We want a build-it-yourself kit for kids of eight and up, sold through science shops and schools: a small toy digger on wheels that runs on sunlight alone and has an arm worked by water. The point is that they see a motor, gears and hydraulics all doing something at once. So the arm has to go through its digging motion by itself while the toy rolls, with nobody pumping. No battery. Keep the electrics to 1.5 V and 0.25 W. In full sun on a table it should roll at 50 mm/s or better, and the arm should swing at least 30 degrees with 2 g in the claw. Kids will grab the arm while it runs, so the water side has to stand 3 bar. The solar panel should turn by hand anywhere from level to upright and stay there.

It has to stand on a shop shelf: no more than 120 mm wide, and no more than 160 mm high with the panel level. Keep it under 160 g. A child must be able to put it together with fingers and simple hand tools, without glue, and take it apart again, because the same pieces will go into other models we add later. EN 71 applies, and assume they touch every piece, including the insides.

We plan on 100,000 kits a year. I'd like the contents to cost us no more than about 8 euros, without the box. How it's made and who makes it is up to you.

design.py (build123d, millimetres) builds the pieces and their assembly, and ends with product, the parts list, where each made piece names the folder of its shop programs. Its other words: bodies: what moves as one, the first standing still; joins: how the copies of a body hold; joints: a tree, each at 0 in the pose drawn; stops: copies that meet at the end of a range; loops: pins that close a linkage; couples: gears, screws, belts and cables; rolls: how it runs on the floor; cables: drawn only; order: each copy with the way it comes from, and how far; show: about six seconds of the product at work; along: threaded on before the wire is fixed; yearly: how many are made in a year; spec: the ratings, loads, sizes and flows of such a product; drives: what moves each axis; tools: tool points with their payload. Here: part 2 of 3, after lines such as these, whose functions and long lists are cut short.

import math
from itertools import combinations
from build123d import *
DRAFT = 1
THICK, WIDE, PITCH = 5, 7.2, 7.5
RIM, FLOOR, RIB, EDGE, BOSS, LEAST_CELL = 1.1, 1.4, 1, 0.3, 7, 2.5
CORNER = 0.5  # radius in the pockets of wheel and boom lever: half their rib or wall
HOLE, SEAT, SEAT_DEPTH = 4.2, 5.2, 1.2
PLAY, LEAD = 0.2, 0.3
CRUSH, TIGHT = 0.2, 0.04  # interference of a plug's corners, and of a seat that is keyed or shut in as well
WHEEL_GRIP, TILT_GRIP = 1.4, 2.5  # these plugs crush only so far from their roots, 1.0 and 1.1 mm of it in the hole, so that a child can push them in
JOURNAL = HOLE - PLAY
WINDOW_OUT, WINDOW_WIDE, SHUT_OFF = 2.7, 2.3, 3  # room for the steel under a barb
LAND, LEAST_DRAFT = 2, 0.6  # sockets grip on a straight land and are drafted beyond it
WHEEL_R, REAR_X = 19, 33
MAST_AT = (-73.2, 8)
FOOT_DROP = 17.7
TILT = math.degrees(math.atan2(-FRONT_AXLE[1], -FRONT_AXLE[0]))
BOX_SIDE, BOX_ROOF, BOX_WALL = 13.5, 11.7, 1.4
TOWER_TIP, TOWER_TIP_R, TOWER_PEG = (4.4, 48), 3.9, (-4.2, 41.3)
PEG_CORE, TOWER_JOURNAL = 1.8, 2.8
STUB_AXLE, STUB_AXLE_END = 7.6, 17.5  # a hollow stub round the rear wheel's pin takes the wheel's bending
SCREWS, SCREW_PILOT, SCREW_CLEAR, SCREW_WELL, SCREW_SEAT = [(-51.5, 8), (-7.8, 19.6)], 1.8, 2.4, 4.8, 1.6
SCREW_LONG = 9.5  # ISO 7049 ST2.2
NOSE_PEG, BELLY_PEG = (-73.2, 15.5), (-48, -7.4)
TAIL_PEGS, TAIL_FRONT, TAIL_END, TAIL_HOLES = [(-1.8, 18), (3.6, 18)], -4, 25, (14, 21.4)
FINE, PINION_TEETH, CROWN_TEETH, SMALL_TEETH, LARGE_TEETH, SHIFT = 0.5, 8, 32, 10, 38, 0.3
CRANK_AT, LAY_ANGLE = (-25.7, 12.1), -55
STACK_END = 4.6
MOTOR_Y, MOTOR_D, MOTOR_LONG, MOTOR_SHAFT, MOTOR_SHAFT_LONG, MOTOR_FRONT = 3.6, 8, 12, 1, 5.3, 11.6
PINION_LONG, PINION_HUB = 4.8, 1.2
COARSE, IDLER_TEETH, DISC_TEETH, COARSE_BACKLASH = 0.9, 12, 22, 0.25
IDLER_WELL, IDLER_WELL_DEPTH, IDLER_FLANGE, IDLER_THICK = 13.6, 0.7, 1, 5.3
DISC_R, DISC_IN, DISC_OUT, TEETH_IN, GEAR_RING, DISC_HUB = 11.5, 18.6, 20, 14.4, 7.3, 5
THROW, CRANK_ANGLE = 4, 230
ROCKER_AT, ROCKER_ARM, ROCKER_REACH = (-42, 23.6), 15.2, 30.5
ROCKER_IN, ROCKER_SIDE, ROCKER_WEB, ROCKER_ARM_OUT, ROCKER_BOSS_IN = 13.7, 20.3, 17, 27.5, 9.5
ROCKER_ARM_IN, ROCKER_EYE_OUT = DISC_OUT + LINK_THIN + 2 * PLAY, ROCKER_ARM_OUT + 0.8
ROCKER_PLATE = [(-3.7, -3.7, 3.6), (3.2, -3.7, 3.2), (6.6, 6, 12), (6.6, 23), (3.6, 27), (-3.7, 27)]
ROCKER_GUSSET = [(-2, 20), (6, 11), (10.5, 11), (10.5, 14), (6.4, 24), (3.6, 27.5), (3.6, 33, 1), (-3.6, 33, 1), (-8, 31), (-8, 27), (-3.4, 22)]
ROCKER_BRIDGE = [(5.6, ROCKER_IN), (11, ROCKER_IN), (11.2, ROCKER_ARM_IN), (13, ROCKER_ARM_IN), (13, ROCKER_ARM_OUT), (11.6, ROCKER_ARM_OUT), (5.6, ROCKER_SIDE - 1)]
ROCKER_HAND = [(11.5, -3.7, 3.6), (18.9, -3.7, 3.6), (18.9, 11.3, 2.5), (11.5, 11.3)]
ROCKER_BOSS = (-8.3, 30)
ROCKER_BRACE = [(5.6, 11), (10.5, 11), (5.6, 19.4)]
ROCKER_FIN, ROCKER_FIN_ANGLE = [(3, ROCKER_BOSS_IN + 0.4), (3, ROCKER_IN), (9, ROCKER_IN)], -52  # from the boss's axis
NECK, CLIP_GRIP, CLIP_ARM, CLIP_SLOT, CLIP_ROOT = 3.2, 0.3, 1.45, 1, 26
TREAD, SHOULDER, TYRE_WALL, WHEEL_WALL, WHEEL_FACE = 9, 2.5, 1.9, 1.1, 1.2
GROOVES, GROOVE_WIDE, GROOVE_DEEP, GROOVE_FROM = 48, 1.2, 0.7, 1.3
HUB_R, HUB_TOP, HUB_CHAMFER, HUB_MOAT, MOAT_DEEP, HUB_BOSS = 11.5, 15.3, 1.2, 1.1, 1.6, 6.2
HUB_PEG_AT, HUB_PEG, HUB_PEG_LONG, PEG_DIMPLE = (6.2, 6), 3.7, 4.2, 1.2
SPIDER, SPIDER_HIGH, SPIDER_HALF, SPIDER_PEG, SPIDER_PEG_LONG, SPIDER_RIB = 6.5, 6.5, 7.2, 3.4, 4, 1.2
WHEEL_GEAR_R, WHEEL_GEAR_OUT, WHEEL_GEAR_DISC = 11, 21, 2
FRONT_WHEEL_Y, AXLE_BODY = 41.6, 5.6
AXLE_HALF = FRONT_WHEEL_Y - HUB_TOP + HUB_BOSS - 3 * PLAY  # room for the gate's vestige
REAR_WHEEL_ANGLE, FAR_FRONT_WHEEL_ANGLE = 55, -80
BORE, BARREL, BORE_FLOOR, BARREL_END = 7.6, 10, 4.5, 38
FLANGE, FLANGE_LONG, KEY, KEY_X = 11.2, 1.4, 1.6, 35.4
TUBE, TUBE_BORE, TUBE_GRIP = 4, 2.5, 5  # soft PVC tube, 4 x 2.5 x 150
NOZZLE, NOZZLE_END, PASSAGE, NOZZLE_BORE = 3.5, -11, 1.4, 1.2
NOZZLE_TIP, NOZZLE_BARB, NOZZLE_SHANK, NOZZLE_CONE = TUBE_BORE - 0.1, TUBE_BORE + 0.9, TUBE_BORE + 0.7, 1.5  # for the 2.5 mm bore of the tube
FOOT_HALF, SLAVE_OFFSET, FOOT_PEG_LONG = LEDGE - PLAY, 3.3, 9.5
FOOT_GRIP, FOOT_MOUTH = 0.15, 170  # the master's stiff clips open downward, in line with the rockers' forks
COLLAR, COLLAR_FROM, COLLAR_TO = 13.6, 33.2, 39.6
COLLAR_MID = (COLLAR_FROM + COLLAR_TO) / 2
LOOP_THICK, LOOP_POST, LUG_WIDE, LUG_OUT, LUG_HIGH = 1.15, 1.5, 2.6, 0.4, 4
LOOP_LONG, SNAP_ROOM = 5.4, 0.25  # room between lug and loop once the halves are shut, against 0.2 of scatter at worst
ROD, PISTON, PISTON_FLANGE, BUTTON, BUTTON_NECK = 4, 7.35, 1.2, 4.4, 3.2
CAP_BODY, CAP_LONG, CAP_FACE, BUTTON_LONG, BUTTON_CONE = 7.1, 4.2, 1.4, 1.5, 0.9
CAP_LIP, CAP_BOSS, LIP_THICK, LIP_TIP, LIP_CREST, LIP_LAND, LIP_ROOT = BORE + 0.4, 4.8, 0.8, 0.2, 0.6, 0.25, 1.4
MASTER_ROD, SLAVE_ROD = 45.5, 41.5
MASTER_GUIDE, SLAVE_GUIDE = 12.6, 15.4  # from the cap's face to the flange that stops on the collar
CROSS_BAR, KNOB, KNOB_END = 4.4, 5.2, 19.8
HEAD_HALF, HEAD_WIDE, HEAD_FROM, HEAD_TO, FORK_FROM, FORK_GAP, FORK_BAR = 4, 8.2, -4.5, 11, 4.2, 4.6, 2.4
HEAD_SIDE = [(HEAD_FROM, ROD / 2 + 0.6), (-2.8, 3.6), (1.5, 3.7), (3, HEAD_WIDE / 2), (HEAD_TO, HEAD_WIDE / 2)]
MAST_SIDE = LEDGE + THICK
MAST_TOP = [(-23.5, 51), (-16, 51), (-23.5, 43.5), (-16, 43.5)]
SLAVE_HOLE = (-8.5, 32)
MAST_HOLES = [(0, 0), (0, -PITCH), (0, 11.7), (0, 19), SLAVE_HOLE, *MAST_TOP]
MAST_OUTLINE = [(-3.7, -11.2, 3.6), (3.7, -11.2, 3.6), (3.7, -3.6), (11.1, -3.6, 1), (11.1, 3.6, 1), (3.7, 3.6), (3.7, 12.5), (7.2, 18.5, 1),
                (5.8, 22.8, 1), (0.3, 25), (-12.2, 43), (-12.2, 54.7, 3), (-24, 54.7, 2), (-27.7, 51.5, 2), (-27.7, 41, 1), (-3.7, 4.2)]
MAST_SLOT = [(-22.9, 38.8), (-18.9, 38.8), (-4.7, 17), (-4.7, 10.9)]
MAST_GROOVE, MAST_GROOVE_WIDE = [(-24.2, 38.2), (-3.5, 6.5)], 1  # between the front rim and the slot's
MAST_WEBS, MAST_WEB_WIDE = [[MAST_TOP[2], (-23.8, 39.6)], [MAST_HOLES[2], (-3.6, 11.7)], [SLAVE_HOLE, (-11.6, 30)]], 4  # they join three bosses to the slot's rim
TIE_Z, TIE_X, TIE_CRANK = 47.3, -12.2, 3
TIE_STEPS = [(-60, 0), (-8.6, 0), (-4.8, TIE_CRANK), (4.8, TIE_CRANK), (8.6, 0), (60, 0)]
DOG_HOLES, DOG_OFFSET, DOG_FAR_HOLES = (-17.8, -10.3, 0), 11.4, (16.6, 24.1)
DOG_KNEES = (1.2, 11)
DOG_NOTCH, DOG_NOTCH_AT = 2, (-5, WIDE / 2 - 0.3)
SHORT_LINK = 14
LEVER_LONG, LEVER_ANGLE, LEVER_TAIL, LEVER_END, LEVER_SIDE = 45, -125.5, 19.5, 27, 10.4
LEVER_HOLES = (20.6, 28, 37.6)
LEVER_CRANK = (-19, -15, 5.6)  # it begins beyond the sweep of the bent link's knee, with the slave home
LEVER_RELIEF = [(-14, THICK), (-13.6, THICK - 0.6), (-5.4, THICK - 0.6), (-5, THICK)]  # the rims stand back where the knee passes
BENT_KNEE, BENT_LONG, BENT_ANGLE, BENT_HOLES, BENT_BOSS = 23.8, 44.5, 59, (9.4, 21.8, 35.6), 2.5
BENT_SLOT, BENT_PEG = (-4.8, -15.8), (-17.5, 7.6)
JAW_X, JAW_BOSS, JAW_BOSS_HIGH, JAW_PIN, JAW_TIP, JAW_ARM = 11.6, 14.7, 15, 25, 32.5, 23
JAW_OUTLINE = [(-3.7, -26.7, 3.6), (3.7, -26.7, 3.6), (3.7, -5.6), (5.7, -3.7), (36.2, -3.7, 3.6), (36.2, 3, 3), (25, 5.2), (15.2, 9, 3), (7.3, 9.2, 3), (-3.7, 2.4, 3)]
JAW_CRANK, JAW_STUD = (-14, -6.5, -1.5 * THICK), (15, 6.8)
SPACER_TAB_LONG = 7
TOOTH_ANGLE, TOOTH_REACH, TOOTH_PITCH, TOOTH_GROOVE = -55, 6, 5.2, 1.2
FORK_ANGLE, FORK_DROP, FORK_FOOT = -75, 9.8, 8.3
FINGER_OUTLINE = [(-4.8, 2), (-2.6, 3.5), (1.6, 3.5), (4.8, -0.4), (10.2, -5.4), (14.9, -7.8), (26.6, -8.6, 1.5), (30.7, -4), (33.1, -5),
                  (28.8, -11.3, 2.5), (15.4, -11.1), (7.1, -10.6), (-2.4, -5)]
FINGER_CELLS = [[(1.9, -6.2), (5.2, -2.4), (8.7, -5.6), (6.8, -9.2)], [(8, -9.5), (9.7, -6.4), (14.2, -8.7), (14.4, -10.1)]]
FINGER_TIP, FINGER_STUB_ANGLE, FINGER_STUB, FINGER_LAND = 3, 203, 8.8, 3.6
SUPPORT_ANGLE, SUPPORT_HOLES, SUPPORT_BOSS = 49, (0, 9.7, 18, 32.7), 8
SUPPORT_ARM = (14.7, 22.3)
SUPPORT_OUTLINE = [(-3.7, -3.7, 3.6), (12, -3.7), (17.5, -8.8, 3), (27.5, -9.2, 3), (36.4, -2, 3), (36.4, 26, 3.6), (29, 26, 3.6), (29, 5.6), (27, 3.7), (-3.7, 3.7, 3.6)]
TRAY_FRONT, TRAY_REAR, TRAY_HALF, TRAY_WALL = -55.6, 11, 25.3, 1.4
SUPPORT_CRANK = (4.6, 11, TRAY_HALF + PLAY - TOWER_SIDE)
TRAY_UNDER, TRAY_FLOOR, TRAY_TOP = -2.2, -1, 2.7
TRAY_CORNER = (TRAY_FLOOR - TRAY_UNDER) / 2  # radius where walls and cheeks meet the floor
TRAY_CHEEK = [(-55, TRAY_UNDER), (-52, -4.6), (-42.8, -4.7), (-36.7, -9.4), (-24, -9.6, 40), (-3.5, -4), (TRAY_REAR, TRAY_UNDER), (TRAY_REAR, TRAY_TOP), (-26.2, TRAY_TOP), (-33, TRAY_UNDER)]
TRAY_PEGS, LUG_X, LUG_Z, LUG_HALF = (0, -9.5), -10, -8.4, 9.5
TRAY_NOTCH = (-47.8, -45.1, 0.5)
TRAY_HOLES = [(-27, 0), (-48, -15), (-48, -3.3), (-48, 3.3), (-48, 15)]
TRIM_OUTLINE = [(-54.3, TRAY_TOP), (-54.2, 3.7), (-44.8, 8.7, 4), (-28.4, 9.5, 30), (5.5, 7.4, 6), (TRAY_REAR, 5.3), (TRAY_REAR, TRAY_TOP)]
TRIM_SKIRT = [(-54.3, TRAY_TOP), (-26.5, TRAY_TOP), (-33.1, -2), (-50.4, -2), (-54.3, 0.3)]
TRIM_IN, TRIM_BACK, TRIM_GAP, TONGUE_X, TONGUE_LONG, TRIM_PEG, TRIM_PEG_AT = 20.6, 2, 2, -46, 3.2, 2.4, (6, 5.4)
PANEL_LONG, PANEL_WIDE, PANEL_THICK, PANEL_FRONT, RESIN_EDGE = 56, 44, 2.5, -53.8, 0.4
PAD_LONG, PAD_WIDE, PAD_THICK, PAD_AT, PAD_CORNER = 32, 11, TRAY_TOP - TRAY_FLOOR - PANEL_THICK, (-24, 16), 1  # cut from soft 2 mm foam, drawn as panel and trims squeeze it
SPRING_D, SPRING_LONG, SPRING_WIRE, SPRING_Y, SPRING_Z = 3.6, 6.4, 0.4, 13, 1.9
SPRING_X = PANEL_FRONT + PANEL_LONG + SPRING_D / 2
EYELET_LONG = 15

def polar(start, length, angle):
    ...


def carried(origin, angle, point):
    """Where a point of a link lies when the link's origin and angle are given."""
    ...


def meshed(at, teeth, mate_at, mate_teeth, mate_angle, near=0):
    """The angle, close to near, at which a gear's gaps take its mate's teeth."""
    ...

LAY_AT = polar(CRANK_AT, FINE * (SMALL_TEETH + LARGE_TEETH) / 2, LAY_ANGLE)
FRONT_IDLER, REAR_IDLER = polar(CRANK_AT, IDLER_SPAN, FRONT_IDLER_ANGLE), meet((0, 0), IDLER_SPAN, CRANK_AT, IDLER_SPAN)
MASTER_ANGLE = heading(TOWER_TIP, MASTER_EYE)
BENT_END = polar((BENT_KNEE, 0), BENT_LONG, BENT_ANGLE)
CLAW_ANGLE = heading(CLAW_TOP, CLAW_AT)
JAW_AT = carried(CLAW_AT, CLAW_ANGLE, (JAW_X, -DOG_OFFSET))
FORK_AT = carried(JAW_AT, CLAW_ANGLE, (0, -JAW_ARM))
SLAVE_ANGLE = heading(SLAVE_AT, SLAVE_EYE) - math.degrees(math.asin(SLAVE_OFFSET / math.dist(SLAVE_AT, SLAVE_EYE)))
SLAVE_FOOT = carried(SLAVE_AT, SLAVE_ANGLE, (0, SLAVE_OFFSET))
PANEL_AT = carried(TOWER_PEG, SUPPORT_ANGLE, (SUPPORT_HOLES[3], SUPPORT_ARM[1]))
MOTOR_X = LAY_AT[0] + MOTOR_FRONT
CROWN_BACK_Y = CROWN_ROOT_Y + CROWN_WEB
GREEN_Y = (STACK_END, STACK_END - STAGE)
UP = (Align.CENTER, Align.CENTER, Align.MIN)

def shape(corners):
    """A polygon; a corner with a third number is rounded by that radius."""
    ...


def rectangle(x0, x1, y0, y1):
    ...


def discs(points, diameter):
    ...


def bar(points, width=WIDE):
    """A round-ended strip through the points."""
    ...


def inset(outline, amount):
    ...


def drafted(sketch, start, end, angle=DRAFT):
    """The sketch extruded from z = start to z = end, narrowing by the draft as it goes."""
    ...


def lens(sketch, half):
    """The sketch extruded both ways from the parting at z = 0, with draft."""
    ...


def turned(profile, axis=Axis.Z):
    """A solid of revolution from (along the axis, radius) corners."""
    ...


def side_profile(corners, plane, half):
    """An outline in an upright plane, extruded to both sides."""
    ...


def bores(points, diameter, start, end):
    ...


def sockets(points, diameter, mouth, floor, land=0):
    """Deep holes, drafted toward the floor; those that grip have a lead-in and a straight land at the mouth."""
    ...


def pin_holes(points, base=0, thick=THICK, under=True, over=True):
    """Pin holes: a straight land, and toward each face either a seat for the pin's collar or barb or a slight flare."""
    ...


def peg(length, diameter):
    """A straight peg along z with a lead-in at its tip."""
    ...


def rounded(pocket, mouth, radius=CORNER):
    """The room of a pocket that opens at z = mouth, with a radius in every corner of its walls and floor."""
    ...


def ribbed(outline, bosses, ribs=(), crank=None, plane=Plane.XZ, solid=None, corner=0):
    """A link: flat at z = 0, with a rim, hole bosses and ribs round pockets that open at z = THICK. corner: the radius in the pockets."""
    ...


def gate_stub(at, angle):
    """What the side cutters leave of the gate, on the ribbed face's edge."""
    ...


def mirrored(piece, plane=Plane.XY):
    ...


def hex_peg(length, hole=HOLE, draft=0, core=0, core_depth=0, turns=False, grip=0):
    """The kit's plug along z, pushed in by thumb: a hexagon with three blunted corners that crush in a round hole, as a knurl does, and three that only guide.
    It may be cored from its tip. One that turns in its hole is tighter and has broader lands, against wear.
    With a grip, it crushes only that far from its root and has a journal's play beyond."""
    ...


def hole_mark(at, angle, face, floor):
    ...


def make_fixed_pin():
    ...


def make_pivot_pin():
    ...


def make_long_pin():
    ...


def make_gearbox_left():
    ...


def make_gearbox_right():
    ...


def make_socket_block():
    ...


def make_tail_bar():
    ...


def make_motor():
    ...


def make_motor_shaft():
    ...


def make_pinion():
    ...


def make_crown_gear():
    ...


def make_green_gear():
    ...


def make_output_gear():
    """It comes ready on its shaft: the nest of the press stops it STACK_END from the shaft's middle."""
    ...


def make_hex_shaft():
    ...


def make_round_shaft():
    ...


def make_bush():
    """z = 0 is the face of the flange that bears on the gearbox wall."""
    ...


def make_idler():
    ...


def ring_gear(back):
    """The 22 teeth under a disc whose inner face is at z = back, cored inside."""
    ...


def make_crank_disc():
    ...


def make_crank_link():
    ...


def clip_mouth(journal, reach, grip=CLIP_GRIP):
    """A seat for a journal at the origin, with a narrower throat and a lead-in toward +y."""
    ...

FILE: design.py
def make_rocker_left():
    fin = side_profile(ROCKER_FIN, Plane.XZ, RIM / 2)
    with BuildSketch() as cell:
        add(shape([(-2.4, 3), (4.2, 3), (5.2, 6), (5.2, 21.6), (-2.4, 21.6)]))
        Circle(WIDE / 2 + 0.4, mode=Mode.SUBTRACT)
    with BuildSketch() as slots:  # they leave two springy arms round the cross bar's neck
        inner, outer = (NECK + PLAY) / 2, (NECK + PLAY) / 2 + CLIP_ARM
        for side in (-1, 1):
            add(rectangle(side * (inner - CLIP_SLOT), side * (inner + 0.05), CLIP_ROOT, ROCKER_REACH + 0.2))
        add(rectangle(-outer - CLIP_SLOT, -outer, CLIP_ROOT, 40))
        add(rectangle(outer, 10, CLIP_ROOT, 40))
    with BuildPart() as rocker:
        add(drafted(shape(ROCKER_PLATE), ROCKER_IN, ROCKER_SIDE))
        add(side_profile([(23, ROCKER_SIDE), (27.2, ROCKER_WEB), (27.2, ROCKER_SIDE)], Plane.YZ, 10), mode=Mode.SUBTRACT)
        add(drafted(shape(ROCKER_GUSSET), ROCKER_IN, ROCKER_WEB))
        add(drafted(discs([ROCKER_BOSS], WIDE), ROCKER_IN, ROCKER_WEB))
        add(drafted(discs([ROCKER_BOSS], WIDE), ROCKER_IN, ROCKER_BOSS_IN))
        add(side_profile(ROCKER_BRIDGE, Plane.XZ, 20).intersect(drafted(rectangle(0, 20, 4.8, 11.3), ROCKER_IN, ROCKER_ARM_OUT, LEAST_DRAFT)))
        add(drafted(shape(ROCKER_HAND), ROCKER_ARM_IN, ROCKER_ARM_OUT))
        add(drafted(discs([(ROCKER_ARM, 0)], BOSS), ROCKER_ARM_OUT, ROCKER_EYE_OUT))
        add(drafted(shape(ROCKER_BRACE), ROCKER_WEB, ROCKER_SIDE - 1))
        with Locations(Pos(*ROCKER_BOSS) * Rot(0, 0, ROCKER_FIN_ANGLE)):
            add(fin)
        add(drafted(cell.sketch, ROCKER_IN, ROCKER_SIDE - FLOOR), mode=Mode.SUBTRACT)
        add(drafted(rectangle(7, 9.8, 6.1, 10), ROCKER_IN, ROCKER_SIDE - 1), mode=Mode.SUBTRACT)
        add(drafted(rectangle(12.8, 17.6, 4, 10), ROCKER_ARM_IN, ROCKER_ARM_OUT - FLOOR), mode=Mode.SUBTRACT)
        pin_holes([(0, 0)], ROCKER_IN, ROCKER_SIDE - ROCKER_IN, under=False)
        pin_holes([(ROCKER_ARM, 0)], ROCKER_ARM_IN, ROCKER_EYE_OUT - ROCKER_ARM_IN, under=False)
        pin_holes([ROCKER_BOSS], ROCKER_BOSS_IN, ROCKER_WEB - ROCKER_BOSS_IN, under=False, over=False)
        add(drafted(Pos(0, ROCKER_REACH) * clip_mouth(NECK, 2.5), ROCKER_IN, ROCKER_WEB, -DRAFT), mode=Mode.SUBTRACT)
        add(drafted(slots.sketch, ROCKER_IN, ROCKER_SIDE, -LEAST_DRAFT), mode=Mode.SUBTRACT)
    return rocker.part


def make_rocker_right():
    return mirrored(make_rocker_left())


# ---- Wheels (z = 0 is the open face)
def wheel_pockets(ribs):
    """The seven rooms between the ribs. The four at the spider's corners end at the moat, as only a needle of steel would reach on into the hub."""
    inner, moat, hub = WHEEL_R - TYRE_WALL, HUB_R + HUB_MOAT + WHEEL_WALL, HUB_R - WHEEL_WALL
    face, floor, top = TREAD - WHEEL_FACE, TREAD - MOAT_DEEP - WHEEL_WALL, HUB_TOP - WHEEL_WALL
    tyre = [(0, 0), (0, inner), (face, inner - 0.15, 1.2), (face, moat + 0.3, 2 * CORNER), (floor, moat, CORNER)]
    pockets = []
    for centre, deep in (([(floor, hub, 2 * CORNER), (top, hub - 0.2, 2 * CORNER), (top, 0)], True), ([(floor, 0)], False)):
        with BuildPart() as room:
            add(turned(tyre + centre))
            add(drafted(ribs, 0, HUB_TOP, -LEAST_DRAFT), mode=Mode.SUBTRACT)
        pockets += [rounded(cell, 0) for cell in room.solids() if (abs(cell.center().Y) < SPIDER_HALF) == deep]
    return pockets


def make_wheel():
    with BuildSketch() as spider:
        for sx in (-1, 1):
            add(bar([(sx * SPIDER, -SPIDER_HALF), (sx * SPIDER, SPIDER_HALF)], SPIDER_RIB))
            for sy in (-1, 1):
                add(bar([(sx * SPIDER, sy * SPIDER_HALF), (sx * 3, sy * 17.4)], SPIDER_RIB))
                add(bar([(sx * SPIDER, sy * 5.6), (sx * 17.4, sy * 3.2)], SPIDER_RIB))
    ribs = spider.sketch
    with BuildPart() as crest:
        add(drafted(ribs, 0, -SPIDER_HIGH, LEAST_DRAFT))
        add(side_profile([(-10.4, 0), (-SPIDER_HALF, -SPIDER_HIGH), (SPIDER_HALF, -SPIDER_HIGH), (10.4, 0)], Plane.YZ, 20), mode=Mode.INTERSECT)
        add(side_profile([(-16.5, 0), (-13, -2), (-SPIDER - 1, -SPIDER_HIGH), (SPIDER + 1, -SPIDER_HIGH), (13, -2), (16.5, 0)], Plane.XZ, 20), mode=Mode.INTERSECT)
    with BuildPart() as wheel:
        add(turned([(0, 0), (0, WHEEL_R - LEAD), (LEAD, WHEEL_R), (GROOVE_FROM, WHEEL_R), (TREAD, WHEEL_R - 0.14, SHOULDER), (TREAD, HUB_R + HUB_MOAT + 0.3), (TREAD - MOAT_DEEP, HUB_R + HUB_MOAT, CORNER),
                    (TREAD - MOAT_DEEP, HUB_R, CORNER), (HUB_TOP - HUB_CHAMFER, HUB_R - 0.1), (HUB_TOP, HUB_R - HUB_CHAMFER), (HUB_TOP, 0)]))
        with PolarLocations(0, GROOVES):
            add(drafted(rectangle(WHEEL_R - GROOVE_DEEP, WHEEL_R + 1, -GROOVE_WIDE / 2, GROOVE_WIDE / 2), GROOVE_FROM, TREAD, -LEAST_DRAFT), mode=Mode.SUBTRACT)
        add(wheel_pockets(ribs), mode=Mode.SUBTRACT)
        add(crest.part)
        add(drafted(discs([(0, 0)], WIDE), HUB_TOP - WHEEL_WALL, HUB_TOP - HUB_BOSS - WHEEL_WALL))
        sockets([(0, 0)], JOURNAL - CRUSH, HUB_TOP, HUB_TOP - HUB_BOSS, LAND)
        for side in (-1, 1):
            add(drafted(discs([(side * SPIDER, 0)], SPIDER_PEG + 0.8), HUB_TOP - WHEEL_WALL, -SPIDER_HIGH, LEAST_DRAFT))
            with Locations((side * SPIDER, 0, -SPIDER_HIGH)):
                add(hex_peg(SPIDER_PEG_LONG, SPIDER_PEG, LEAST_DRAFT, PEG_DIMPLE, 3.5, grip=WHEEL_GRIP), rotation=(180, 0, 0))
            with Locations((side * HUB_PEG_AT[0], HUB_PEG_AT[1], HUB_TOP)):
                add(hex_peg(HUB_PEG_LONG, HUB_PEG, LEAST_DRAFT, PEG_DIMPLE, 3.5))
    return wheel.part


def make_wheel_gear():
    pegs, hub, eye = [(-SPIDER, 0), (SPIDER, 0)], BOX_SIDE + PLAY, STUB_AXLE_END + PLAY
    back = WHEEL_GEAR_OUT - WHEEL_GEAR_DISC
    with BuildPart() as gear:
        add(drafted(discs([(0, 0)], 2 * WHEEL_GEAR_R), back, WHEEL_GEAR_OUT))
        add(ring_gear(back))
        add(drafted(discs([(0, 0)], STUB_AXLE + 2.8), back, hub))
        add(drafted(discs([(0, 0)], WIDE), WHEEL_GEAR_OUT, eye + THICK))
        add(drafted(bar(pegs, 4.6), back, TEETH_IN + 1).intersect(drafted(discs([(0, 0)], 2 * GEAR_RING + 1), TEETH_IN, back, 0)))
        sockets([(0, 0)], STUB_AXLE + PLAY, hub, eye)
        pin_holes([(0, 0)], eye)
        sockets(pegs, SPIDER_PEG, WHEEL_GEAR_OUT, WHEEL_GEAR_OUT - SPIDER_PEG_LONG - PLAY, LAND)
    return gear.part


def make_front_axle():
    inner, shoulder = MAST_SIDE - PLAY, FRONT_WHEEL_Y - HUB_TOP
    with BuildPart() as end:  # a journal for the foot, then a plug for the wheel
        Cylinder(JOURNAL / 2, shoulder, align=UP)
        with Locations((0, 0, shoulder)):
            add(hex_peg(AXLE_HALF - shoulder, JOURNAL - CRUSH), rotation=(0, 0, 90))
    with BuildPart() as axle:
        for turn in (90, -90):
            add(end.part, rotation=(0, turn, 0))
        add(turned([(-inner, 0), (-inner, AXLE_BODY / 2), (-inner + 1.4, AXLE_BODY / 2), (-inner + 1.6, 2.2), (inner - 1.6, 2.2), (inner - 1.4, AXLE_BODY / 2), (inner, AXLE_BODY / 2), (inner, 0)], Axis.X))
        Box(2 * inner - 2, AXLE_BODY - 0.3, 1.2)
        Box(2 * inner - 2, 1.2, AXLE_BODY - 0.3)
    return axle.part


# ---- Cylinders
def barrel_bore():
    """The water's room, from the open end to the nozzle's tip."""
    step = NOZZLE_END + TUBE_GRIP + 0.5
    return turned([(NOZZLE_END, 0), (NOZZLE_END, NOZZLE_BORE / 2), (step, NOZZLE_BORE / 2), (step + 1, PASSAGE / 2), (BORE_FLOOR - 1, PASSAGE / 2), (BORE_FLOOR, PASSAGE / 2 + 1), (BORE_FLOOR, BORE / 2),
                   (BARREL_END - 1, BORE / 2), (BARREL_END, BORE / 2 + 0.3), (BARREL_END, 0)], Axis.X)


def barrel():
    flange, barb, shoulder = BARREL_END - FLANGE_LONG, NOZZLE_END + NOZZLE_CONE, NOZZLE_END + TUBE_GRIP
    with BuildPart() as body:
        add(turned([(NOZZLE_END, 0), (NOZZLE_END + 0.05, NOZZLE_TIP / 2), (barb, NOZZLE_BARB / 2), (barb + 0.1, NOZZLE_SHANK / 2), (shoulder, NOZZLE_SHANK / 2), (shoulder + 0.2, NOZZLE / 2),
                    (2.2, NOZZLE / 2), (3.4, BARREL / 2), (flange - 0.1, BARREL / 2), (flange, FLANGE / 2),
                    (BARREL_END - 0.1, FLANGE / 2), (BARREL_END, BORE / 2 + 0.3), (BARREL_END, 0)], Axis.X))
        with Locations((KEY_X, 0, 0)):
            add(peg(BARREL / 2 + 1.2, KEY), rotation=(-90, 0, 0))
    return body.part


def make_master_barrel():
    mouth = Rot(0, 0, FOOT_MOUTH) * clip_mouth(JOURNAL, 3, FOOT_GRIP)
    with BuildPart() as part:
        add(barrel())
        add(lens(discs([(0, 0)], WIDE + 0.2), FOOT_HALF))
        for side in (-1, 1):
            add(drafted(mouth, side * FOOT_HALF, side * 2.4, LEAST_DRAFT), mode=Mode.SUBTRACT)
        add(barrel_bore(), mode=Mode.SUBTRACT)
    return part.part


def make_slave_barrel():
    pivot = [(0, -SLAVE_OFFSET)]
    with BuildPart() as part:
        add(barrel())
        add(lens(discs(pivot, WIDE + 0.2), FOOT_HALF))
        add(hex_peg(FOOT_PEG_LONG), rotation=(-90, 0, 0))
        add(lens(rectangle(-2.2, 2.2, -1, 4.6), 3))
        for side in (-1, 1):
            sockets(pivot, HOLE, side * (FOOT_HALF - SEAT_DEPTH), side * 2, LAND)
            bores(pivot, SEAT, side * (FOOT_HALF - SEAT_DEPTH), side * FOOT_HALF)
        add(barrel_bore(), mode=Mode.SUBTRACT)
    return part.part


def collar_room():
    """What a collar closes round: barrel, flange and rod."""
    flange = BARREL_END - FLANGE_LONG - 0.15
    return turned([(COLLAR_FROM - 20, 0), (COLLAR_FROM - 20, BARREL / 2 + 0.02), (flange - 0.05, BARREL / 2 + 0.02), (flange, FLANGE / 2 + 0.05), (BARREL_END, FLANGE / 2 + 0.05),
                   (BARREL_END + 0.15, (ROD + PLAY) / 2), (COLLAR_TO + 20, (ROD + PLAY) / 2), (COLLAR_TO + 20, 0)], Axis.X)


def collar_half(flats):
    """Half a ring above z = 0, with flat sides up to z = flats."""
    with BuildPart() as half:
        add(turned([(COLLAR_FROM, 0), (COLLAR_FROM + 0.15, COLLAR / 2), (COLLAR_TO - 0.15, COLLAR / 2), (COLLAR_TO, 0)], Axis.X))
        split(bisect_by=Plane.XY)
        add(drafted(rectangle(COLLAR_FROM + 0.3, COLLAR_TO - 0.3, -COLLAR / 2, COLLAR / 2), 0, flats, 0))
        add(collar_room(), mode=Mode.SUBTRACT)
    return half.part


def make_loop_collar():
    inner, outer, reach = COLLAR / 2 + 0.05, COLLAR / 2 + 0.05 + LOOP_THICK, LUG_WIDE / 2 + 0.1 + LOOP_POST
    with BuildPart() as collar:
        add(collar_half(2.8))
        for side in (-1, 1):
            add(drafted(rectangle(COLLAR_MID - reach, COLLAR_MID + reach, side * inner, side * outer), 0, -LOOP_LONG, LEAST_DRAFT))
            add(drafted(rectangle(COLLAR_MID - reach, COLLAR_MID + reach, side * (COLLAR / 2 - 0.5), side * outer), 0, 2.6))
        add(loop_windows(), mode=Mode.SUBTRACT)
        with BuildSketch() as trefoil:
            with Locations((KEY_X, 0)):
                Circle(KEY / 2 + 0.1)
                with PolarLocations(0.75, 3, 0):
                    Circle(0.6)
        add(drafted(trefoil.sketch, 0, COLLAR, 0), mode=Mode.SUBTRACT)
    return collar.part


def loop_windows():
    x0, x1 = COLLAR_MID - LUG_WIDE / 2 - 0.1, COLLAR_MID + LUG_WIDE / 2 + 0.1
    return [drafted(rectangle(x0, x1, side * COLLAR / 2, side * (COLLAR / 2 + 2)), -LUG_HIGH - SNAP_ROOM, 3.4, -SHUT_OFF) for side in (-1, 1)]


def make_lug_collar():
    with BuildPart() as collar:
        add(collar_half(LUG_HIGH + 0.4))
        for side in (-1, 1):
            lug = [(side * (COLLAR / 2 - 0.3), 0), (side * COLLAR / 2, 0), (side * (COLLAR / 2 + LUG_OUT), LUG_HIGH - 0.6), (side * (COLLAR / 2 + LUG_OUT), LUG_HIGH), (side * (COLLAR / 2 - 0.3), LUG_HIGH)]
            add(side_profile(lug, Plane.YZ.offset(COLLAR_MID), LUG_WIDE / 2))
    return collar.part


def piston_rod(length, guide_x):
    """Button for the cap, piston flanges and rod; x = 0 is the eye, and the cap's face lies at x = -length."""
    button, seat, guide = CAP_FACE - length, CAP_LONG - length, guide_x - length
    neck = button + BUTTON_LONG
    with BuildPart() as rod:
        add(turned([(button, 0), (button, BUTTON / 2 - BUTTON_CONE), (button + BUTTON_CONE, BUTTON / 2), (neck, BUTTON / 2), (neck, BUTTON_NECK / 2), (seat, BUTTON_NECK / 2),
                    (seat + 0.05, PISTON / 2), (seat + PISTON_FLANGE, PISTON / 2), (seat + PISTON_FLANGE + 0.05, ROD / 2),
                    (guide - 0.05, ROD / 2), (guide, PISTON / 2), (guide + PISTON_FLANGE, PISTON / 2), (guide + PISTON_FLANGE + 0.05, ROD / 2), (-1, ROD / 2), (-1, 0)], Axis.X))
        with Locations(((seat + guide + PISTON_FLANGE) / 2, 0, 0)):
            Box(guide - seat, PISTON - 0.6, 1.2)
            Box(guide - seat, 1.2, PISTON - 0.6)
    return rod.part


def make_master_rod():
    collar, knob = ROCKER_IN - PLAY, ROCKER_WEB + PLAY
    with BuildPart() as rod:
        add(piston_rod(MASTER_ROD, MASTER_GUIDE))
        for turn in (90, -90):
            add(turned([(0, 0), (0, CROSS_BAR / 2), (collar, CROSS_BAR / 2), (collar, NECK / 2), (knob, NECK / 2), (knob, KNOB / 2), (KNOB_END, KNOB / 2, EDGE), (KNOB_END, 0)]), rotation=(turn, 0, 0))
        add(lens(rectangle(-3, 3, -4.5, 4.5), 2.8))
        for side in (-1, 1):
            add(drafted(rectangle(-1.8, 1.8, -3.3, 3.3), side * 2.8, side * 0.8), mode=Mode.SUBTRACT)
    return rod.part


def make_slave_rod():
    with BuildPart() as head:
        add(lens(shape([(x, -y) for x, y in HEAD_SIDE] + HEAD_SIDE[::-1]), HEAD_HALF))
        add(side_profile([(-10, -HEAD_HALF), (HEAD_TO, -HEAD_HALF, 3.6), (HEAD_TO, HEAD_HALF, 3.6), (-10, HEAD_HALF)], Plane.XZ, 10), mode=Mode.INTERSECT)
        for side in (-1, 1):
            add(drafted(rectangle(FORK_FROM, HEAD_TO + 2, -FORK_GAP / 2, FORK_GAP / 2), 0, side * HEAD_HALF, -DRAFT), mode=Mode.SUBTRACT)
        with Locations((HEAD_TO - 2.6, 0, 0)):
            Cylinder(FORK_BAR / 2, HEAD_WIDE - 1, rotation=(90, 0, 0))
    with BuildPart() as rod:
        add(piston_rod(SLAVE_ROD, SLAVE_GUIDE))
        add(head.part)
        pin_holes([(0, 0)], -HEAD_HALF)
        bores([(0, 0)], SEAT, THICK - HEAD_HALF, HEAD_HALF)
        hole_mark((0, 0), 180, HEAD_HALF, HEAD_HALF - SEAT_DEPTH)
    return rod.part


def make_piston_cap():
    """z = 0 is the face of the boss, which meets the bore's floor. A groove round it lets the lip bend in, and the water's pressure spreads it."""
    neck, lip, inside = CAP_FACE + BUTTON_LONG, CAP_LIP / 2, CAP_LIP / 2 - LIP_THICK
    with BuildPart() as cap:
        add(turned([(0, 0), (0, CAP_BOSS / 2), (LIP_ROOT, CAP_BOSS / 2 + 0.05), (LIP_ROOT, inside - 0.3), (LIP_TIP, inside), (LIP_TIP, lip - 0.25),
                    (LIP_CREST, lip), (LIP_CREST + LIP_LAND, lip), (LIP_ROOT + 0.3, CAP_BODY / 2), (CAP_LONG, CAP_BODY / 2), (CAP_LONG, BUTTON_NECK / 2),
                    (neck, BUTTON_NECK / 2), (neck, BUTTON / 2), (CAP_FACE + BUTTON_CONE, BUTTON / 2), (CAP_FACE, BUTTON / 2 - BUTTON_CONE), (CAP_FACE, 0)]))
    return cap.part


# ---- Mast
def make_mast_right():
    with BuildSketch() as solid:
        add(inset(shape(MAST_SLOT), -RIM))
        add([bar(web, MAST_WEB_WIDE) for web in MAST_WEBS])
    with BuildPart() as mast:
        add(ribbed(shape(MAST_OUTLINE), [*MAST_HOLES, (PITCH, 0)], [MAST_TOP[::2], MAST_TOP[1::2], [SLAVE_HOLE, (-2, 35)]], solid=solid.sketch))
        add(drafted(bar(MAST_GROOVE, MAST_GROOVE_WIDE), THICK, FLOOR), mode=Mode.SUBTRACT)
        add(drafted(shape(MAST_SLOT), THICK, 0, -DRAFT), mode=Mode.SUBTRACT)
        pin_holes(MAST_HOLES)
        pin_holes([(PITCH, 0)], under=False, over=False)
        with Locations((TIE_X - 0.5, TIE_Z, THICK / 2)):
            add(hex_peg(THICK + 0.5).rotate(Axis.Z, 90), rotation=(0, 90, 0))
    return mast.part


def make_mast_left():
    return mirrored(make_mast_right())


def make_cross_tie():
    reach = MAST_SIDE - THICK / 2
    with BuildPart() as tie:
        add(drafted(bar([(-reach, 0), (reach, 0)], WIDE + 0.2), 0, THICK + TIE_CRANK))
        add(side_profile(TIE_STEPS + [(x, z + THICK) for x, z in TIE_STEPS[::-1]], Plane.XZ, 10), mode=Mode.INTERSECT)
        add(drafted(rectangle(-8.4, 8.4, -2.4, 2.4), 0, THICK + TIE_CRANK).intersect(side_profile([(x, z + THICK - FLOOR) for x, z in TIE_STEPS] + [(60, -1), (-60, -1)], Plane.XZ, 10)), mode=Mode.SUBTRACT)
        pin_holes([(-reach, 0), (reach, 0)], under=False, over=False)
        for side in (-1, 1):
            add(drafted(rectangle(side * reach, side * (reach + WIDE), -0.5, 0.5), 0, THICK, -DRAFT), mode=Mode.SUBTRACT)
    return tie.part


def make_foot_left():
    holes, corner, axle = [(0, 0), (0, -PITCH)], (0, -FOOT_DROP), (PITCH, -FOOT_DROP)
    low, high = -FOOT_DROP - WIDE / 2, -FOOT_DROP + WIDE / 2
    outline = shape([(-WIDE / 2, WIDE / 2, 1), (-WIDE / 2, low, 3.5), (PITCH + 4, low, 1), (PITCH + 4, high, 1), (WIDE / 2, high), (WIDE / 2, WIDE / 2, 3.5)])
    with BuildPart() as foot:
        add(ribbed(outline, [*holes, corner, axle]))
        add(drafted(discs([corner], WIDE - 0.5), 0.5, -THICK))
        pin_holes(holes)
        pin_holes([axle], under=False, over=False)
        pin_holes([corner], -THICK, 2 * THICK, under=False)
        with Locations((PITCH, low + 0.5, THICK / 2)):
            add(hex_peg(THICK), rotation=(90, 0, 0))
        add(gate_stub((-WIDE / 2, 0.8), 180))
    return foot.part


def make_foot_right():
    return mirrored(make_foot_left())


# ---- Arm
def dog_leg(seats):
    near, far = [(x, 0) for x in DOG_HOLES], [(x, -DOG_OFFSET) for x in DOG_FAR_HOLES]
    (x0, x1), half, knee = DOG_KNEES, WIDE / 2, 1.6
    outline = shape([(DOG_HOLES[0] - half, half, 3.5), (DOG_HOLES[0] - half, -half, 3.5), (x0 - knee - 1, -half), (x1 - knee, -DOG_OFFSET - half), (DOG_FAR_HOLES[1] + half, -DOG_OFFSET - half, 3.5),
                     (DOG_FAR_HOLES[1] + half, half - DOG_OFFSET, 3.5), (x1 + knee, half - DOG_OFFSET), (x0 + knee - 0.6, half, 3.5)])
    with BuildPart() as leg:
        add(ribbed(outline, near + far, solid=discs([DOG_NOTCH_AT], DOG_NOTCH + 2 * RIM)))
        add(drafted(bar([DOG_NOTCH_AT, polar(DOG_NOTCH_AT, 2, 90)], DOG_NOTCH), THICK, 0, -DRAFT), mode=Mode.SUBTRACT)
        pin_holes(near)
        hole_mark(near[2], -85, 0, SEAT_DEPTH - 0.2)
        pin_holes(far, under=seats, over=seats)
    return leg.part


def make_boom_bracket():
    with BuildPart() as bracket:
        add(dog_leg(seats=True))
        add(gate_stub((DOG_FAR_HOLES[1] + WIDE / 2 - 0.1, -DOG_OFFSET), 0))
    return bracket.part


def make_claw_link():
    return mirrored(dog_leg(seats=False))

def make_short_link():
    holes = [(0, 0), (SHORT_LINK, 0), (SHORT_LINK + PITCH, 0)]
    with BuildPart() as link:
        add(ribbed(bar(holes[::2]), holes))
        pin_holes(holes)
        add(gate_stub((9, -WIDE / 2), -90))
    return link.part


def make_boom_lever():
    half, rise = WIDE / 2 + 0.1, LEVER_CRANK[2]
    holes = [(0, 0), *[(x, 0) for x in LEVER_HOLES], (LEVER_LONG, 0), (LEVER_LONG, LEVER_SIDE), (LEVER_HOLES[2], LEVER_SIDE)]
    tail = [(-LEVER_TAIL, 0), (-LEVER_END, 0)]
    outline = shape([(-LEVER_END - half, -half, 3.6), (LEVER_LONG + half, -half, 3.6), (LEVER_LONG + half, LEVER_SIDE + half, 3.6), (LEVER_HOLES[2] - half, LEVER_SIDE + half, 3.6),
                     (LEVER_HOLES[2] - half, half, 5), (-LEVER_END - half, half, 3.6)])
    with BuildPart() as lever:
        add(ribbed(outline, holes + tail, [[(0, 0), (-LEVER_TAIL, 0)], [(-7, -half), (-7, half)], [(10.5, -half), (10.5, half)], [holes[3], holes[6]], [holes[4], holes[5]]], LEVER_CRANK, corner=CORNER))
        add(side_profile(LEVER_RELIEF, Plane.XZ, WIDE), mode=Mode.SUBTRACT)
        add(drafted(discs(tail[:1], BOSS), THICK + 0.6, THICK + rise, LEAST_DRAFT))
        pin_holes(holes)
        pin_holes(tail[:1], 0, THICK + rise)
        pin_holes(tail[1:], rise)
    return lever.part


def make_bent_link():
    """Flat at z = 0 and ribbed below it."""
    knee, half = (BENT_KNEE, 0), WIDE / 2 + 0.1
    line = [polar(knee, along, BENT_ANGLE) for along in BENT_HOLES]
    bend = half * math.tan(math.radians(BENT_ANGLE / 2))
    outline = shape([(-half, -half, 3.6), (BENT_KNEE + bend, -half, 3.6), (*carried(BENT_END, BENT_ANGLE, (half, -half)), 3.6), (*carried(BENT_END, BENT_ANGLE, (half, half)), 3.6), (BENT_KNEE - bend, half), (-half, half, 3.6)])
    slot = [(BENT_KNEE + x - 1, 0) for x in BENT_SLOT]
    with BuildPart() as link:
        add(ribbed(outline, [(0, 0), knee, *line, BENT_END], solid=rectangle(0, BENT_KNEE, -half, half)))
        add(drafted(discs(line[1:2], WIDE - 0.4), 0.5, -BENT_BOSS))
        add(drafted(bar(slot, HOLE), THICK, 0, -DRAFT), mode=Mode.SUBTRACT)
        pin_holes([(0, 0), BENT_END])
        pin_holes([knee, line[0], line[2]], under=False)
        pin_holes(line[1:2], -BENT_BOSS, THICK + BENT_BOSS, under=False)
        with Locations((BENT_KNEE + BENT_PEG[0], 0.5 - half, THICK / 2)):
            add(hex_peg(BENT_PEG[1] - half + 0.5), rotation=(90, 0, 0))
        mirror(about=Plane.XY, mode=Mode.REPLACE)
    return link.part


# ---- Claw
def make_jaw_left():
    holes, arm, boss = [(0, 0), (JAW_PIN, 0)], (0, -JAW_ARM), (JAW_BOSS, 0)
    with BuildPart() as jaw:
        add(ribbed(shape(JAW_OUTLINE), [arm, (0, 0), boss, holes[1], (JAW_TIP, 0)], [[(0, 0), arm], [(-4, JAW_CRANK[1] - 0.7), (4, JAW_CRANK[1] - 0.7)], [(0, 0), (4.5, -4.5)]], JAW_CRANK, Plane.YZ))
        add(drafted(discs([boss], WIDE - 0.2), THICK, JAW_BOSS_HIGH, LEAST_DRAFT))
        with Locations(JAW_STUD):
            add(peg(3, 3.2), rotation=(180, 0, 0))
        bores([JAW_STUD], PEG_DIMPLE, -2, THICK)
        pin_holes(holes)
        pin_holes([arm], JAW_CRANK[2], under=False)
        pin_holes([(JAW_TIP, 0)], under=False)
        pin_holes([boss], 0, JAW_BOSS_HIGH, under=False, over=False)
    return jaw.part


def make_jaw_right():
    return mirrored(make_jaw_left())


def make_jaw_spacer():
    holes, pegs = [(0, 0), (JAW_PIN, 0)], [(x - JAW_X, 0) for x in DOG_FAR_HOLES]
    middle = pegs[1][0]
    x0, x1 = middle - SPACER_TAB_LONG / 2, middle + SPACER_TAB_LONG / 2
    with BuildPart() as spacer:
        add(ribbed(bar(holes), holes, [[(middle, -WIDE), (middle, WIDE)]]))
        pin_holes(holes, under=False)
        with Locations(*pegs):  # one in each of the dog-leg's two holes: they carry the claw's torque
            add(hex_peg(THICK / 2 - 0.1), rotation=(180, 0, 0))
        for side in (-1, 1):  # lips that straddle the dog-leg
            add(drafted(rectangle(x0, x1, side * 3, side * (WIDE / 2 + 1.4)), THICK, 0))
            add(drafted(rectangle(x0 + 0.1, x1 - 0.1, side * (WIDE / 2 + 0.1), side * (WIDE / 2 + 1.3)), 0, 0.1 - THICK / 2))
    return spacer.part


def make_tooth_tip():
    half = 1.5 * THICK
    with BuildSketch() as plan:
        add(rectangle(-3, TOOTH_REACH, -half, half))
        for side in (-1, 1):
            add(shape([(2.4, side * TOOTH_PITCH / 2 - 0.5), (TOOTH_REACH + 1, side * TOOTH_PITCH / 2 - 1.2), (TOOTH_REACH + 1, side * TOOTH_PITCH / 2 + 1.2), (2.4, side * TOOTH_PITCH / 2 + 0.5)]), mode=Mode.SUBTRACT)
    with BuildPart() as tip:
        add(lens(plan.sketch, 2.9))
        add(side_profile([(-3, -1), (-1.6, -2.9), (2.4, -2.9), (TOOTH_REACH, -0.8), (TOOTH_REACH, 0.8), (2.4, 2.9), (-1.6, 2.9), (-3, 1)], Plane.XZ, 10), mode=Mode.INTERSECT)
        for turn in (90, -90):
            add(hex_peg(half + 4.6), rotation=(turn, 0, 0))
        add(drafted(rectangle(-1.5, 1.2, 1.4 - half, half - 1.4), 2.9, -1.4), mode=Mode.SUBTRACT)
        for y in (-TOOTH_PITCH / 2, TOOTH_PITCH / 2):  # the gaps run on as grooves over the back
            add(drafted(rectangle(-3.5, 3, y - TOOTH_GROOVE / 2, y + TOOTH_GROOVE / 2), -2.4, -3, -DRAFT), mode=Mode.SUBTRACT)
    return tip.part


def make_fork_plate_right():
    half = WIDE / 2
    holes = [(-PITCH, 0), (0, 0), (FORK_DROP, 0), (FORK_DROP, -FORK_FOOT)]
    outline = shape([(-PITCH - half, -half, 0.6), (FORK_DROP - half, -half), (FORK_DROP - half, -FORK_FOOT - half, 3.5), (FORK_DROP + half, -FORK_FOOT - half, 3.5), (FORK_DROP + half, half, 3.5), (-PITCH - half, half, 1.5)])
    with BuildPart() as plate:
        add(ribbed(outline, holes))
        pin_holes(holes[:2], under=False)
        pin_holes(holes[2:3], under=False, over=False)
        sockets(holes[3:], HOLE, 0, THICK, FINGER_LAND)
        add(drafted(rectangle(3.4, 7.2, -2.6, 2.6), 0, 0.3), mode=Mode.SUBTRACT)
        add(gate_stub((-PITCH - 0.5, -half), -90))
    return plate.part


def make_fork_plate_left():
    return mirrored(make_fork_plate_right())


def make_finger():
    half, tip = THICK / 2, FINGER_TIP / 2
    with BuildSketch() as root_cell:
        add(inset(shape(FINGER_OUTLINE[:4] + [(5.4, -1.2), (1.2, -6.9), FINGER_OUTLINE[-1]]), 1))
    with BuildPart() as finger:
        add(lens(shape(FINGER_OUTLINE), half))
        add(side_profile([(-10, -half), (14.6, -half), (24, -tip), (40, -tip), (40, tip), (24, tip), (14.6, half), (-10, half)], Plane.XZ, 20), mode=Mode.INTERSECT)
        with Locations(Rot(0, 0, FINGER_STUB_ANGLE + 90)):
            add(hex_peg(FINGER_STUB), rotation=(90, 0, 0))
        for side in (-1, 1):
            for cell in (root_cell.sketch, *map(shape, FINGER_CELLS)):
                add(drafted(cell, side * half, side * 0.7), mode=Mode.SUBTRACT)
            add(drafted(discs([(0, 0)], HOLE + 2 * CRUSH), 0, side * half))
            with Locations((0, 0, side * half)):
                add(hex_peg(THICK, HOLE, LEAST_DRAFT, PEG_CORE, THICK), rotation=(90 - 90 * side, 0, 0))
    return finger.part


# ---- Solar module
def make_panel_support_left():
    holes, arm = [(x, 0) for x in SUPPORT_HOLES], [(SUPPORT_HOLES[3], y) for y in SUPPORT_ARM]
    with BuildPart() as support:
        add(ribbed(shape(SUPPORT_OUTLINE), holes + arm, [[holes[3], arm[0]], [holes[3], (28, 4.6)]], SUPPORT_CRANK, Plane.YZ))
        add(drafted(discs(holes[2:3], WIDE - 0.4), 0.5, -SUPPORT_BOSS, LEAST_DRAFT))
        pin_holes(holes[:2] + holes[3:], under=False)
        pin_holes(holes[2:3], -SUPPORT_BOSS, THICK + SUPPORT_BOSS, under=False)
        pin_holes(arm, SUPPORT_CRANK[2], under=False)
    return support.part


def make_panel_support_right():
    return mirrored(make_panel_support_left())


def tray_windows():
    """Openings in the floor over the pegs of the lug."""
    return [drafted(rectangle(LUG_X - 2.1, LUG_X + 2.1, side * WIDE / 2, side * (LUG_HALF + 0.3)), LUG_Z, TRAY_FLOOR, -SHUT_OFF) for side in (-1, 1)]


def make_panel_tray():
    wall = TRAY_HALF - TRAY_WALL
    between = drafted(rectangle(-70, 20, 0.4 - wall, wall - 0.4), TRAY_UNDER, -10, -DRAFT)
    bed = drafted(rectangle(TRAY_FRONT + TRAY_WALL, TRAY_REAR - TRAY_WALL, TRAY_WALL - wall, wall - TRAY_WALL), TRAY_TOP, TRAY_FLOOR)
    with BuildPart() as cheeks:
        add(lens(rectangle(TRAY_FRONT, TRAY_REAR, -TRAY_HALF, TRAY_HALF), 10))
        add(side_profile(TRAY_CHEEK, Plane.XZ, 30), mode=Mode.INTERSECT)
        add(rounded(between.solid(), -10, TRAY_CORNER), mode=Mode.SUBTRACT)
    with BuildPart() as tray:
        add(drafted(shape([(TRAY_FRONT, -wall, 1), (TRAY_REAR - 0.1, -wall), (TRAY_REAR - 0.1, wall), (TRAY_FRONT, wall, 1)]), TRAY_UNDER, TRAY_TOP))
        add(cheeks.part)
        add(drafted(shape([(TRAY_FRONT + 0.5, -6), (TRAY_FRONT - 2, -3.6), (TRAY_FRONT - 2, 3.6), (TRAY_FRONT + 0.5, 6)]), TRAY_UNDER, 1.2))
        add(rounded(bed.solid(), TRAY_TOP, TRAY_CORNER), mode=Mode.SUBTRACT)
        add(drafted(rectangle(LUG_X - 3, LUG_X + 3, -WIDE / 2, WIDE / 2), TRAY_UNDER, LUG_Z - 2.6))
        add(tray_windows(), mode=Mode.SUBTRACT)  # they free the lug's pegs from the mould
        bores(TRAY_HOLES, HOLE, TRAY_UNDER, TRAY_FLOOR)
        for side in (-1, 1):
            with Locations((LUG_X, 0, LUG_Z)):
                add(peg(LUG_HALF, JOURNAL), rotation=(-90 * side, 0, 0))
            pivot = hex_peg(THICK + 1, turns=True, grip=TILT_GRIP) if side < 0 else peg(THICK + 1, JOURNAL)  # the left plug keeps the tilt, the right journal runs free
            for x, plug in zip(TRAY_PEGS, (pivot, hex_peg(THICK))):
                with Locations((x, side * (TRAY_HALF - 1), 0)):
                    add(plug, rotation=(-90 * side, 0, 0))
            x0, x1, deep = TRAY_NOTCH  # a fingernail's way under the trim's skirt
            add(drafted(rectangle(x0, x1, side * (TRAY_HALF - deep), side * (TRAY_HALF + 1)), TRAY_UNDER, -10, -DRAFT), mode=Mode.SUBTRACT)
            # Tongue and socket for the trim, and the eyelet's way to its spring
            add(drafted(trim_tongue(side), TRAY_TOP - 1, TRAY_TOP + 3, 0))
            socket = [(TRIM_PEG_AT[0], side * TRIM_PEG_AT[1])]
            add(drafted(discs(socket, TRIM_PEG + 2.4), TRAY_FLOOR, TRAY_TOP))
            add(drafted(rectangle(PANEL_FRONT + PANEL_LONG + PLAY, TRIM_PEG_AT[0], socket[0][1] - RIB / 2, socket[0][1] + RIB / 2), TRAY_FLOOR, TRAY_TOP))  # it stops the panel's rear edge
            bores(socket, TRIM_PEG, TRAY_FLOOR, TRAY_TOP)
            add(drafted(rectangle(8, 14, side * SPRING_Y - 2, side * SPRING_Y + 2), TRAY_TOP, 0), mode=Mode.SUBTRACT)
            # Low ribs round the loose foam pad, clear of the panel
            x, y, crest = PAD_AT[0], side * PAD_AT[1], TRAY_FLOOR + PAD_THICK - 2 * PLAY
            for end in (-1, 1):
                rib_x, rib_y = x + end * (PAD_LONG / 2 + PLAY + RIB / 2), y + end * (PAD_WIDE / 2 + PLAY + RIB / 2)
                add(drafted(rectangle(rib_x - RIB / 2, rib_x + RIB / 2, y - 3, y + 3), TRAY_FLOOR, crest))
                add(drafted(rectangle(x - 8, x + 8, rib_y - RIB / 2, rib_y + RIB / 2), TRAY_FLOOR, crest))
        add(drafted(rectangle(LUG_X - 1.6, LUG_X + 1.6, -2.1, 2.1), TRAY_FLOOR, LUG_Z - 1), mode=Mode.SUBTRACT)
    return tray.part


def trim_tongue(side, tight=0):
    y = side * (TRAY_HALF - 1.5 * TRAY_WALL)
    return bar([(TONGUE_X - TONGUE_LONG / 2, y), (TONGUE_X + TONGUE_LONG / 2, y)], 1.2 - tight)


def make_trim_right():
    plan = shape([(-56, TRIM_IN), (TRIM_BACK, TRIM_IN), (TRIM_BACK, TRIM_GAP), (TRAY_REAR, TRIM_GAP), (TRAY_REAR, TRAY_HALF, 2), (-56, TRAY_HALF)])
    with BuildPart() as skirt:
        add(drafted(rectangle(-56, -20, TRAY_HALF - TRAY_WALL + 0.05, TRAY_HALF), TRAY_TOP, -3, LEAST_DRAFT))
        add(side_profile(TRIM_SKIRT, Plane.XZ, 30), mode=Mode.INTERSECT)
    with BuildPart() as trim:
        add(drafted(plan, TRAY_TOP, 10))
        add(side_profile(TRIM_OUTLINE, Plane.XZ, 30), mode=Mode.INTERSECT)
        add(skirt.part)
        add(drafted(rectangle(-41, 0.5, TRIM_IN + 1.3, TRAY_HALF - 1.3), TRAY_TOP, 6.2), mode=Mode.SUBTRACT)
        add(drafted(rectangle(TRIM_BACK - 1, 7.5, SPRING_Y - SPRING_LONG / 2 - 0.6, SPRING_Y + SPRING_LONG / 2 + 0.6), TRAY_TOP, 5), mode=Mode.SUBTRACT)
        add(drafted(rectangle(SPRING_X, 14, SPRING_Y - 2, SPRING_Y + 2), TRAY_TOP, 10, -DRAFT), mode=Mode.SUBTRACT)
        add(drafted(trim_tongue(1, 2 * TIGHT), TRAY_TOP, 10, 0), mode=Mode.SUBTRACT)
        with Locations((*TRIM_PEG_AT, TRAY_TOP)):
            add(hex_peg(3, TRIM_PEG), rotation=(180, 0, 0))
    return trim.part


def make_trim_left():
    return mirrored(make_trim_right(), Plane.XZ)


def make_solar_panel():
    with BuildPart() as panel:
        Box(PANEL_LONG, PANEL_WIDE, PANEL_THICK, align=UP)
        fillet(panel.edges().group_by(Axis.Z)[-1], RESIN_EDGE)
    return panel.part


def make_foam_pad():
    with BuildPart() as pad:
        with BuildSketch():
            RectangleRounded(PAD_LONG, PAD_WIDE, PAD_CORNER)
        extrude(amount=PAD_THICK)
    return pad.part


def make_terminal_spring():
    """A close-wound coil along z, its middle turns parted by the eyelet."""
    with BuildPart() as spring:
        Cylinder(SPRING_D / 2, SPRING_LONG)
        Cylinder(SPRING_D / 2 - SPRING_WIRE, SPRING_LONG, mode=Mode.SUBTRACT)
        with Locations((SPRING_WIRE + 0.2, 0, 0)):
            Box(SPRING_D, 2 * SPRING_D, SPRING_WIRE, mode=Mode.SUBTRACT)
    return spring.part


def make_eyelet():
    with BuildPart() as eyelet:
        with BuildSketch():
            with Locations((0.7, 0)):
                Circle(1.7)
                Circle(0.8, mode=Mode.SUBTRACT)
            add(rectangle(2, 8.5, -0.7, 0.7))
        extrude(amount=SPRING_WIRE / 2, both=True)
        add(turned([(8, 0), (8, 1), (EYELET_LONG, 1), (EYELET_LONG, 0)], Axis.X))
    return eyelet.part


def make_screw():
    with BuildPart() as screw:
        add(turned([(-SCREW_LONG, 0), (-SCREW_LONG, 0.2), (1.76 - SCREW_LONG, 1.1), (0, 1.1), (0, 2.1), (1.06, 2.1), (1.83, 1.4), (1.83, 0)]))
        with Locations((0, 0, 1.83)):
            Box(2.2, 0.5, 2, mode=Mode.SUBTRACT)
            Box(0.5, 2.2, 2, mode=Mode.SUBTRACT)
    return screw.part


# ---- Places
CHASSIS = Pos(REAR_X, 0, WHEEL_R) * Rot(0, TILT, 0)
FLIP = Rot(180, 0, 0)
ACROSS = [0, -1, 0]


def place(at, y=0, angle=0):
    """A flat piece at (X, Z) and y, its own z toward the left side (-y)."""
    return CHASSIS * Pos(at[0], y, at[1]) * Rot(90, 0, 0) * Rot(0, 0, angle)


def both_sides(at, y, angle=0):
    """A piece whose z points outward, on the left and on the right."""
    return [place(at, -y, angle), place(at, y, angle) * FLIP]


def pin_place(at, y, toward):
    """A pin whose hexagon end sits in the face at y and whose other end points toward +y (1) or -y (-1)."""
    return place(at, y) * Rot(0, 90 * toward, 0)


def spot(at, y=0):
    return list(place(at, y).position)


def way(angle):
    return [math.cos(math.radians(angle - TILT)), 0, math.sin(math.radians(angle - TILT))]


ORIGIN = (0, 0)
IDLER_Y = BOX_SIDE - IDLER_WELL_DEPTH + PLAY
IDLER_ANGLES = [meshed(at, IDLER_TEETH, CRANK_AT, DISC_TEETH, CRANK_ANGLE) for at in (FRONT_IDLER, REAR_IDLER)]
WHEEL_ANGLE = meshed(ORIGIN, DISC_TEETH, REAR_IDLER, IDLER_TEETH, IDLER_ANGLES[1], REAR_WHEEL_ANGLE)
SECOND_GREEN_ANGLE = meshed(LAY_AT, SMALL_TEETH, CRANK_AT, LARGE_TEETH, CRANK_ANGLE)
FIRST_GREEN_ANGLE = meshed(CRANK_AT, SMALL_TEETH, LAY_AT, LARGE_TEETH, SECOND_GREEN_ANGLE)
CROWN_ANGLE = meshed(LAY_AT, SMALL_TEETH, CRANK_AT, LARGE_TEETH, FIRST_GREEN_ANGLE)
PINION_ANGLE = 90 + 180 / PINION_TEETH - CROWN_ANGLE * CROWN_TEETH / PINION_TEETH
MOTOR_PLACE = CHASSIS * Pos(MOTOR_X, MOTOR_Y, LAY_AT[1]) * Rot(0, -90, 0)
MASTER_PLACE, SLAVE_PLACE = place(TOWER_TIP, 0, MASTER_ANGLE), place(SLAVE_FOOT, 0, SLAVE_ANGLE)
MASTER_FOOT = MASTER_PLACE * FLIP
PANEL_PLACE = Pos(*spot(PANEL_AT))
FOOT_PINS = [MAST_AT, carried(MAST_AT, 0, (0, -PITCH))]
TOP_PINS = [carried(MAST_AT, 0, hole) for hole in MAST_TOP]
JAW_PINS = [JAW_AT, polar(JAW_AT, JAW_PIN, CLAW_ANGLE)]
FINGER_AT, MIDDLE_FINGER_AT = carried(FORK_AT, FORK_ANGLE, (FORK_DROP, -FORK_FOOT)), polar(FORK_AT, FORK_DROP, FORK_ANGLE)
SPRING_PLACES = [PANEL_PLACE * Pos(SPRING_X, side * SPRING_Y, SPRING_Z) * Rot(90, 0, 0) for side in (-1, 1)]

if __name__ == "__main__":
    fixed_pin, pivot, long_pin, wheel, idler = make_fixed_pin(), make_pivot_pin(), make_long_pin(), make_wheel(), make_idler()
    green, bush, block, screw, disc, crank_link = make_green_gear(), make_bush(), make_socket_block(), make_screw(), make_crank_disc(), make_crank_link()
    wheel_gear, cap, loop_collar, lug_collar = make_wheel_gear(), make_piston_cap(), make_loop_collar(), make_lug_collar()
    spacer, finger, pad, spring, eyelet = make_jaw_spacer(), make_finger(), make_foam_pad(), make_terminal_spring(), make_eyelet()
    assembly = Compound(children=[
        place(ORIGIN) * make_gearbox_left(),  # Gearbox left-1
        place(ORIGIN) * make_gearbox_right(),  # Gearbox right-1
        *[place(at, SCREW_SEAT) * FLIP * screw for at in SCREWS],  # Screw
        CHASSIS * Pos(NOSE_PEG[0], 0, NOSE_PEG[1]) * block,  # Socket block-1
        CHASSIS * Pos(BELLY_PEG[0], 0, BELLY_PEG[1]) * block,  # Socket block-2
        CHASSIS * Pos(0, 0, TAIL_PEGS[0][1]) * make_tail_bar(),  # Tail bar-1
        MOTOR_PLACE * make_motor(),  # Motor-1
        MOTOR_PLACE * make_motor_shaft(),  # Motor shaft-1
        MOTOR_PLACE * Pos(0, 0, MOTOR_SHAFT_LONG - PINION_LONG) * Rot(0, 0, PINION_ANGLE) * make_pinion(),  # Pinion-1
        place(LAY_AT) * make_round_shaft(),  # Round shaft-1
        place(LAY_AT, CROWN_BACK_Y, CROWN_ANGLE) * make_crown_gear(),  # Crown gear-1
        place(CRANK_AT, GREEN_Y[0], FIRST_GREEN_ANGLE) * green,  # Green gear-1
        place(LAY_AT, GREEN_Y[1], SECOND_GREEN_ANGLE) * green,  # Green gear-2
        place(CRANK_AT, -STACK_END, CRANK_ANGLE) * FLIP * make_output_gear(),  # Output gear-1
        place(CRANK_AT, 0, CRANK_ANGLE) * make_hex_shaft(),  # Hex shaft-1
        *[at * bush for at in both_sides(CRANK_AT, BOX_ROOF - PLAY / 2, CRANK_ANGLE)],  # Bush
        *[at * idler for centre, angle in zip((FRONT_IDLER, REAR_IDLER), IDLER_ANGLES) for at in both_sides(centre, IDLER_Y, angle)],  # Idler
        *[at * disc for at in both_sides(CRANK_AT, 0, CRANK_ANGLE)],  # Crank disc
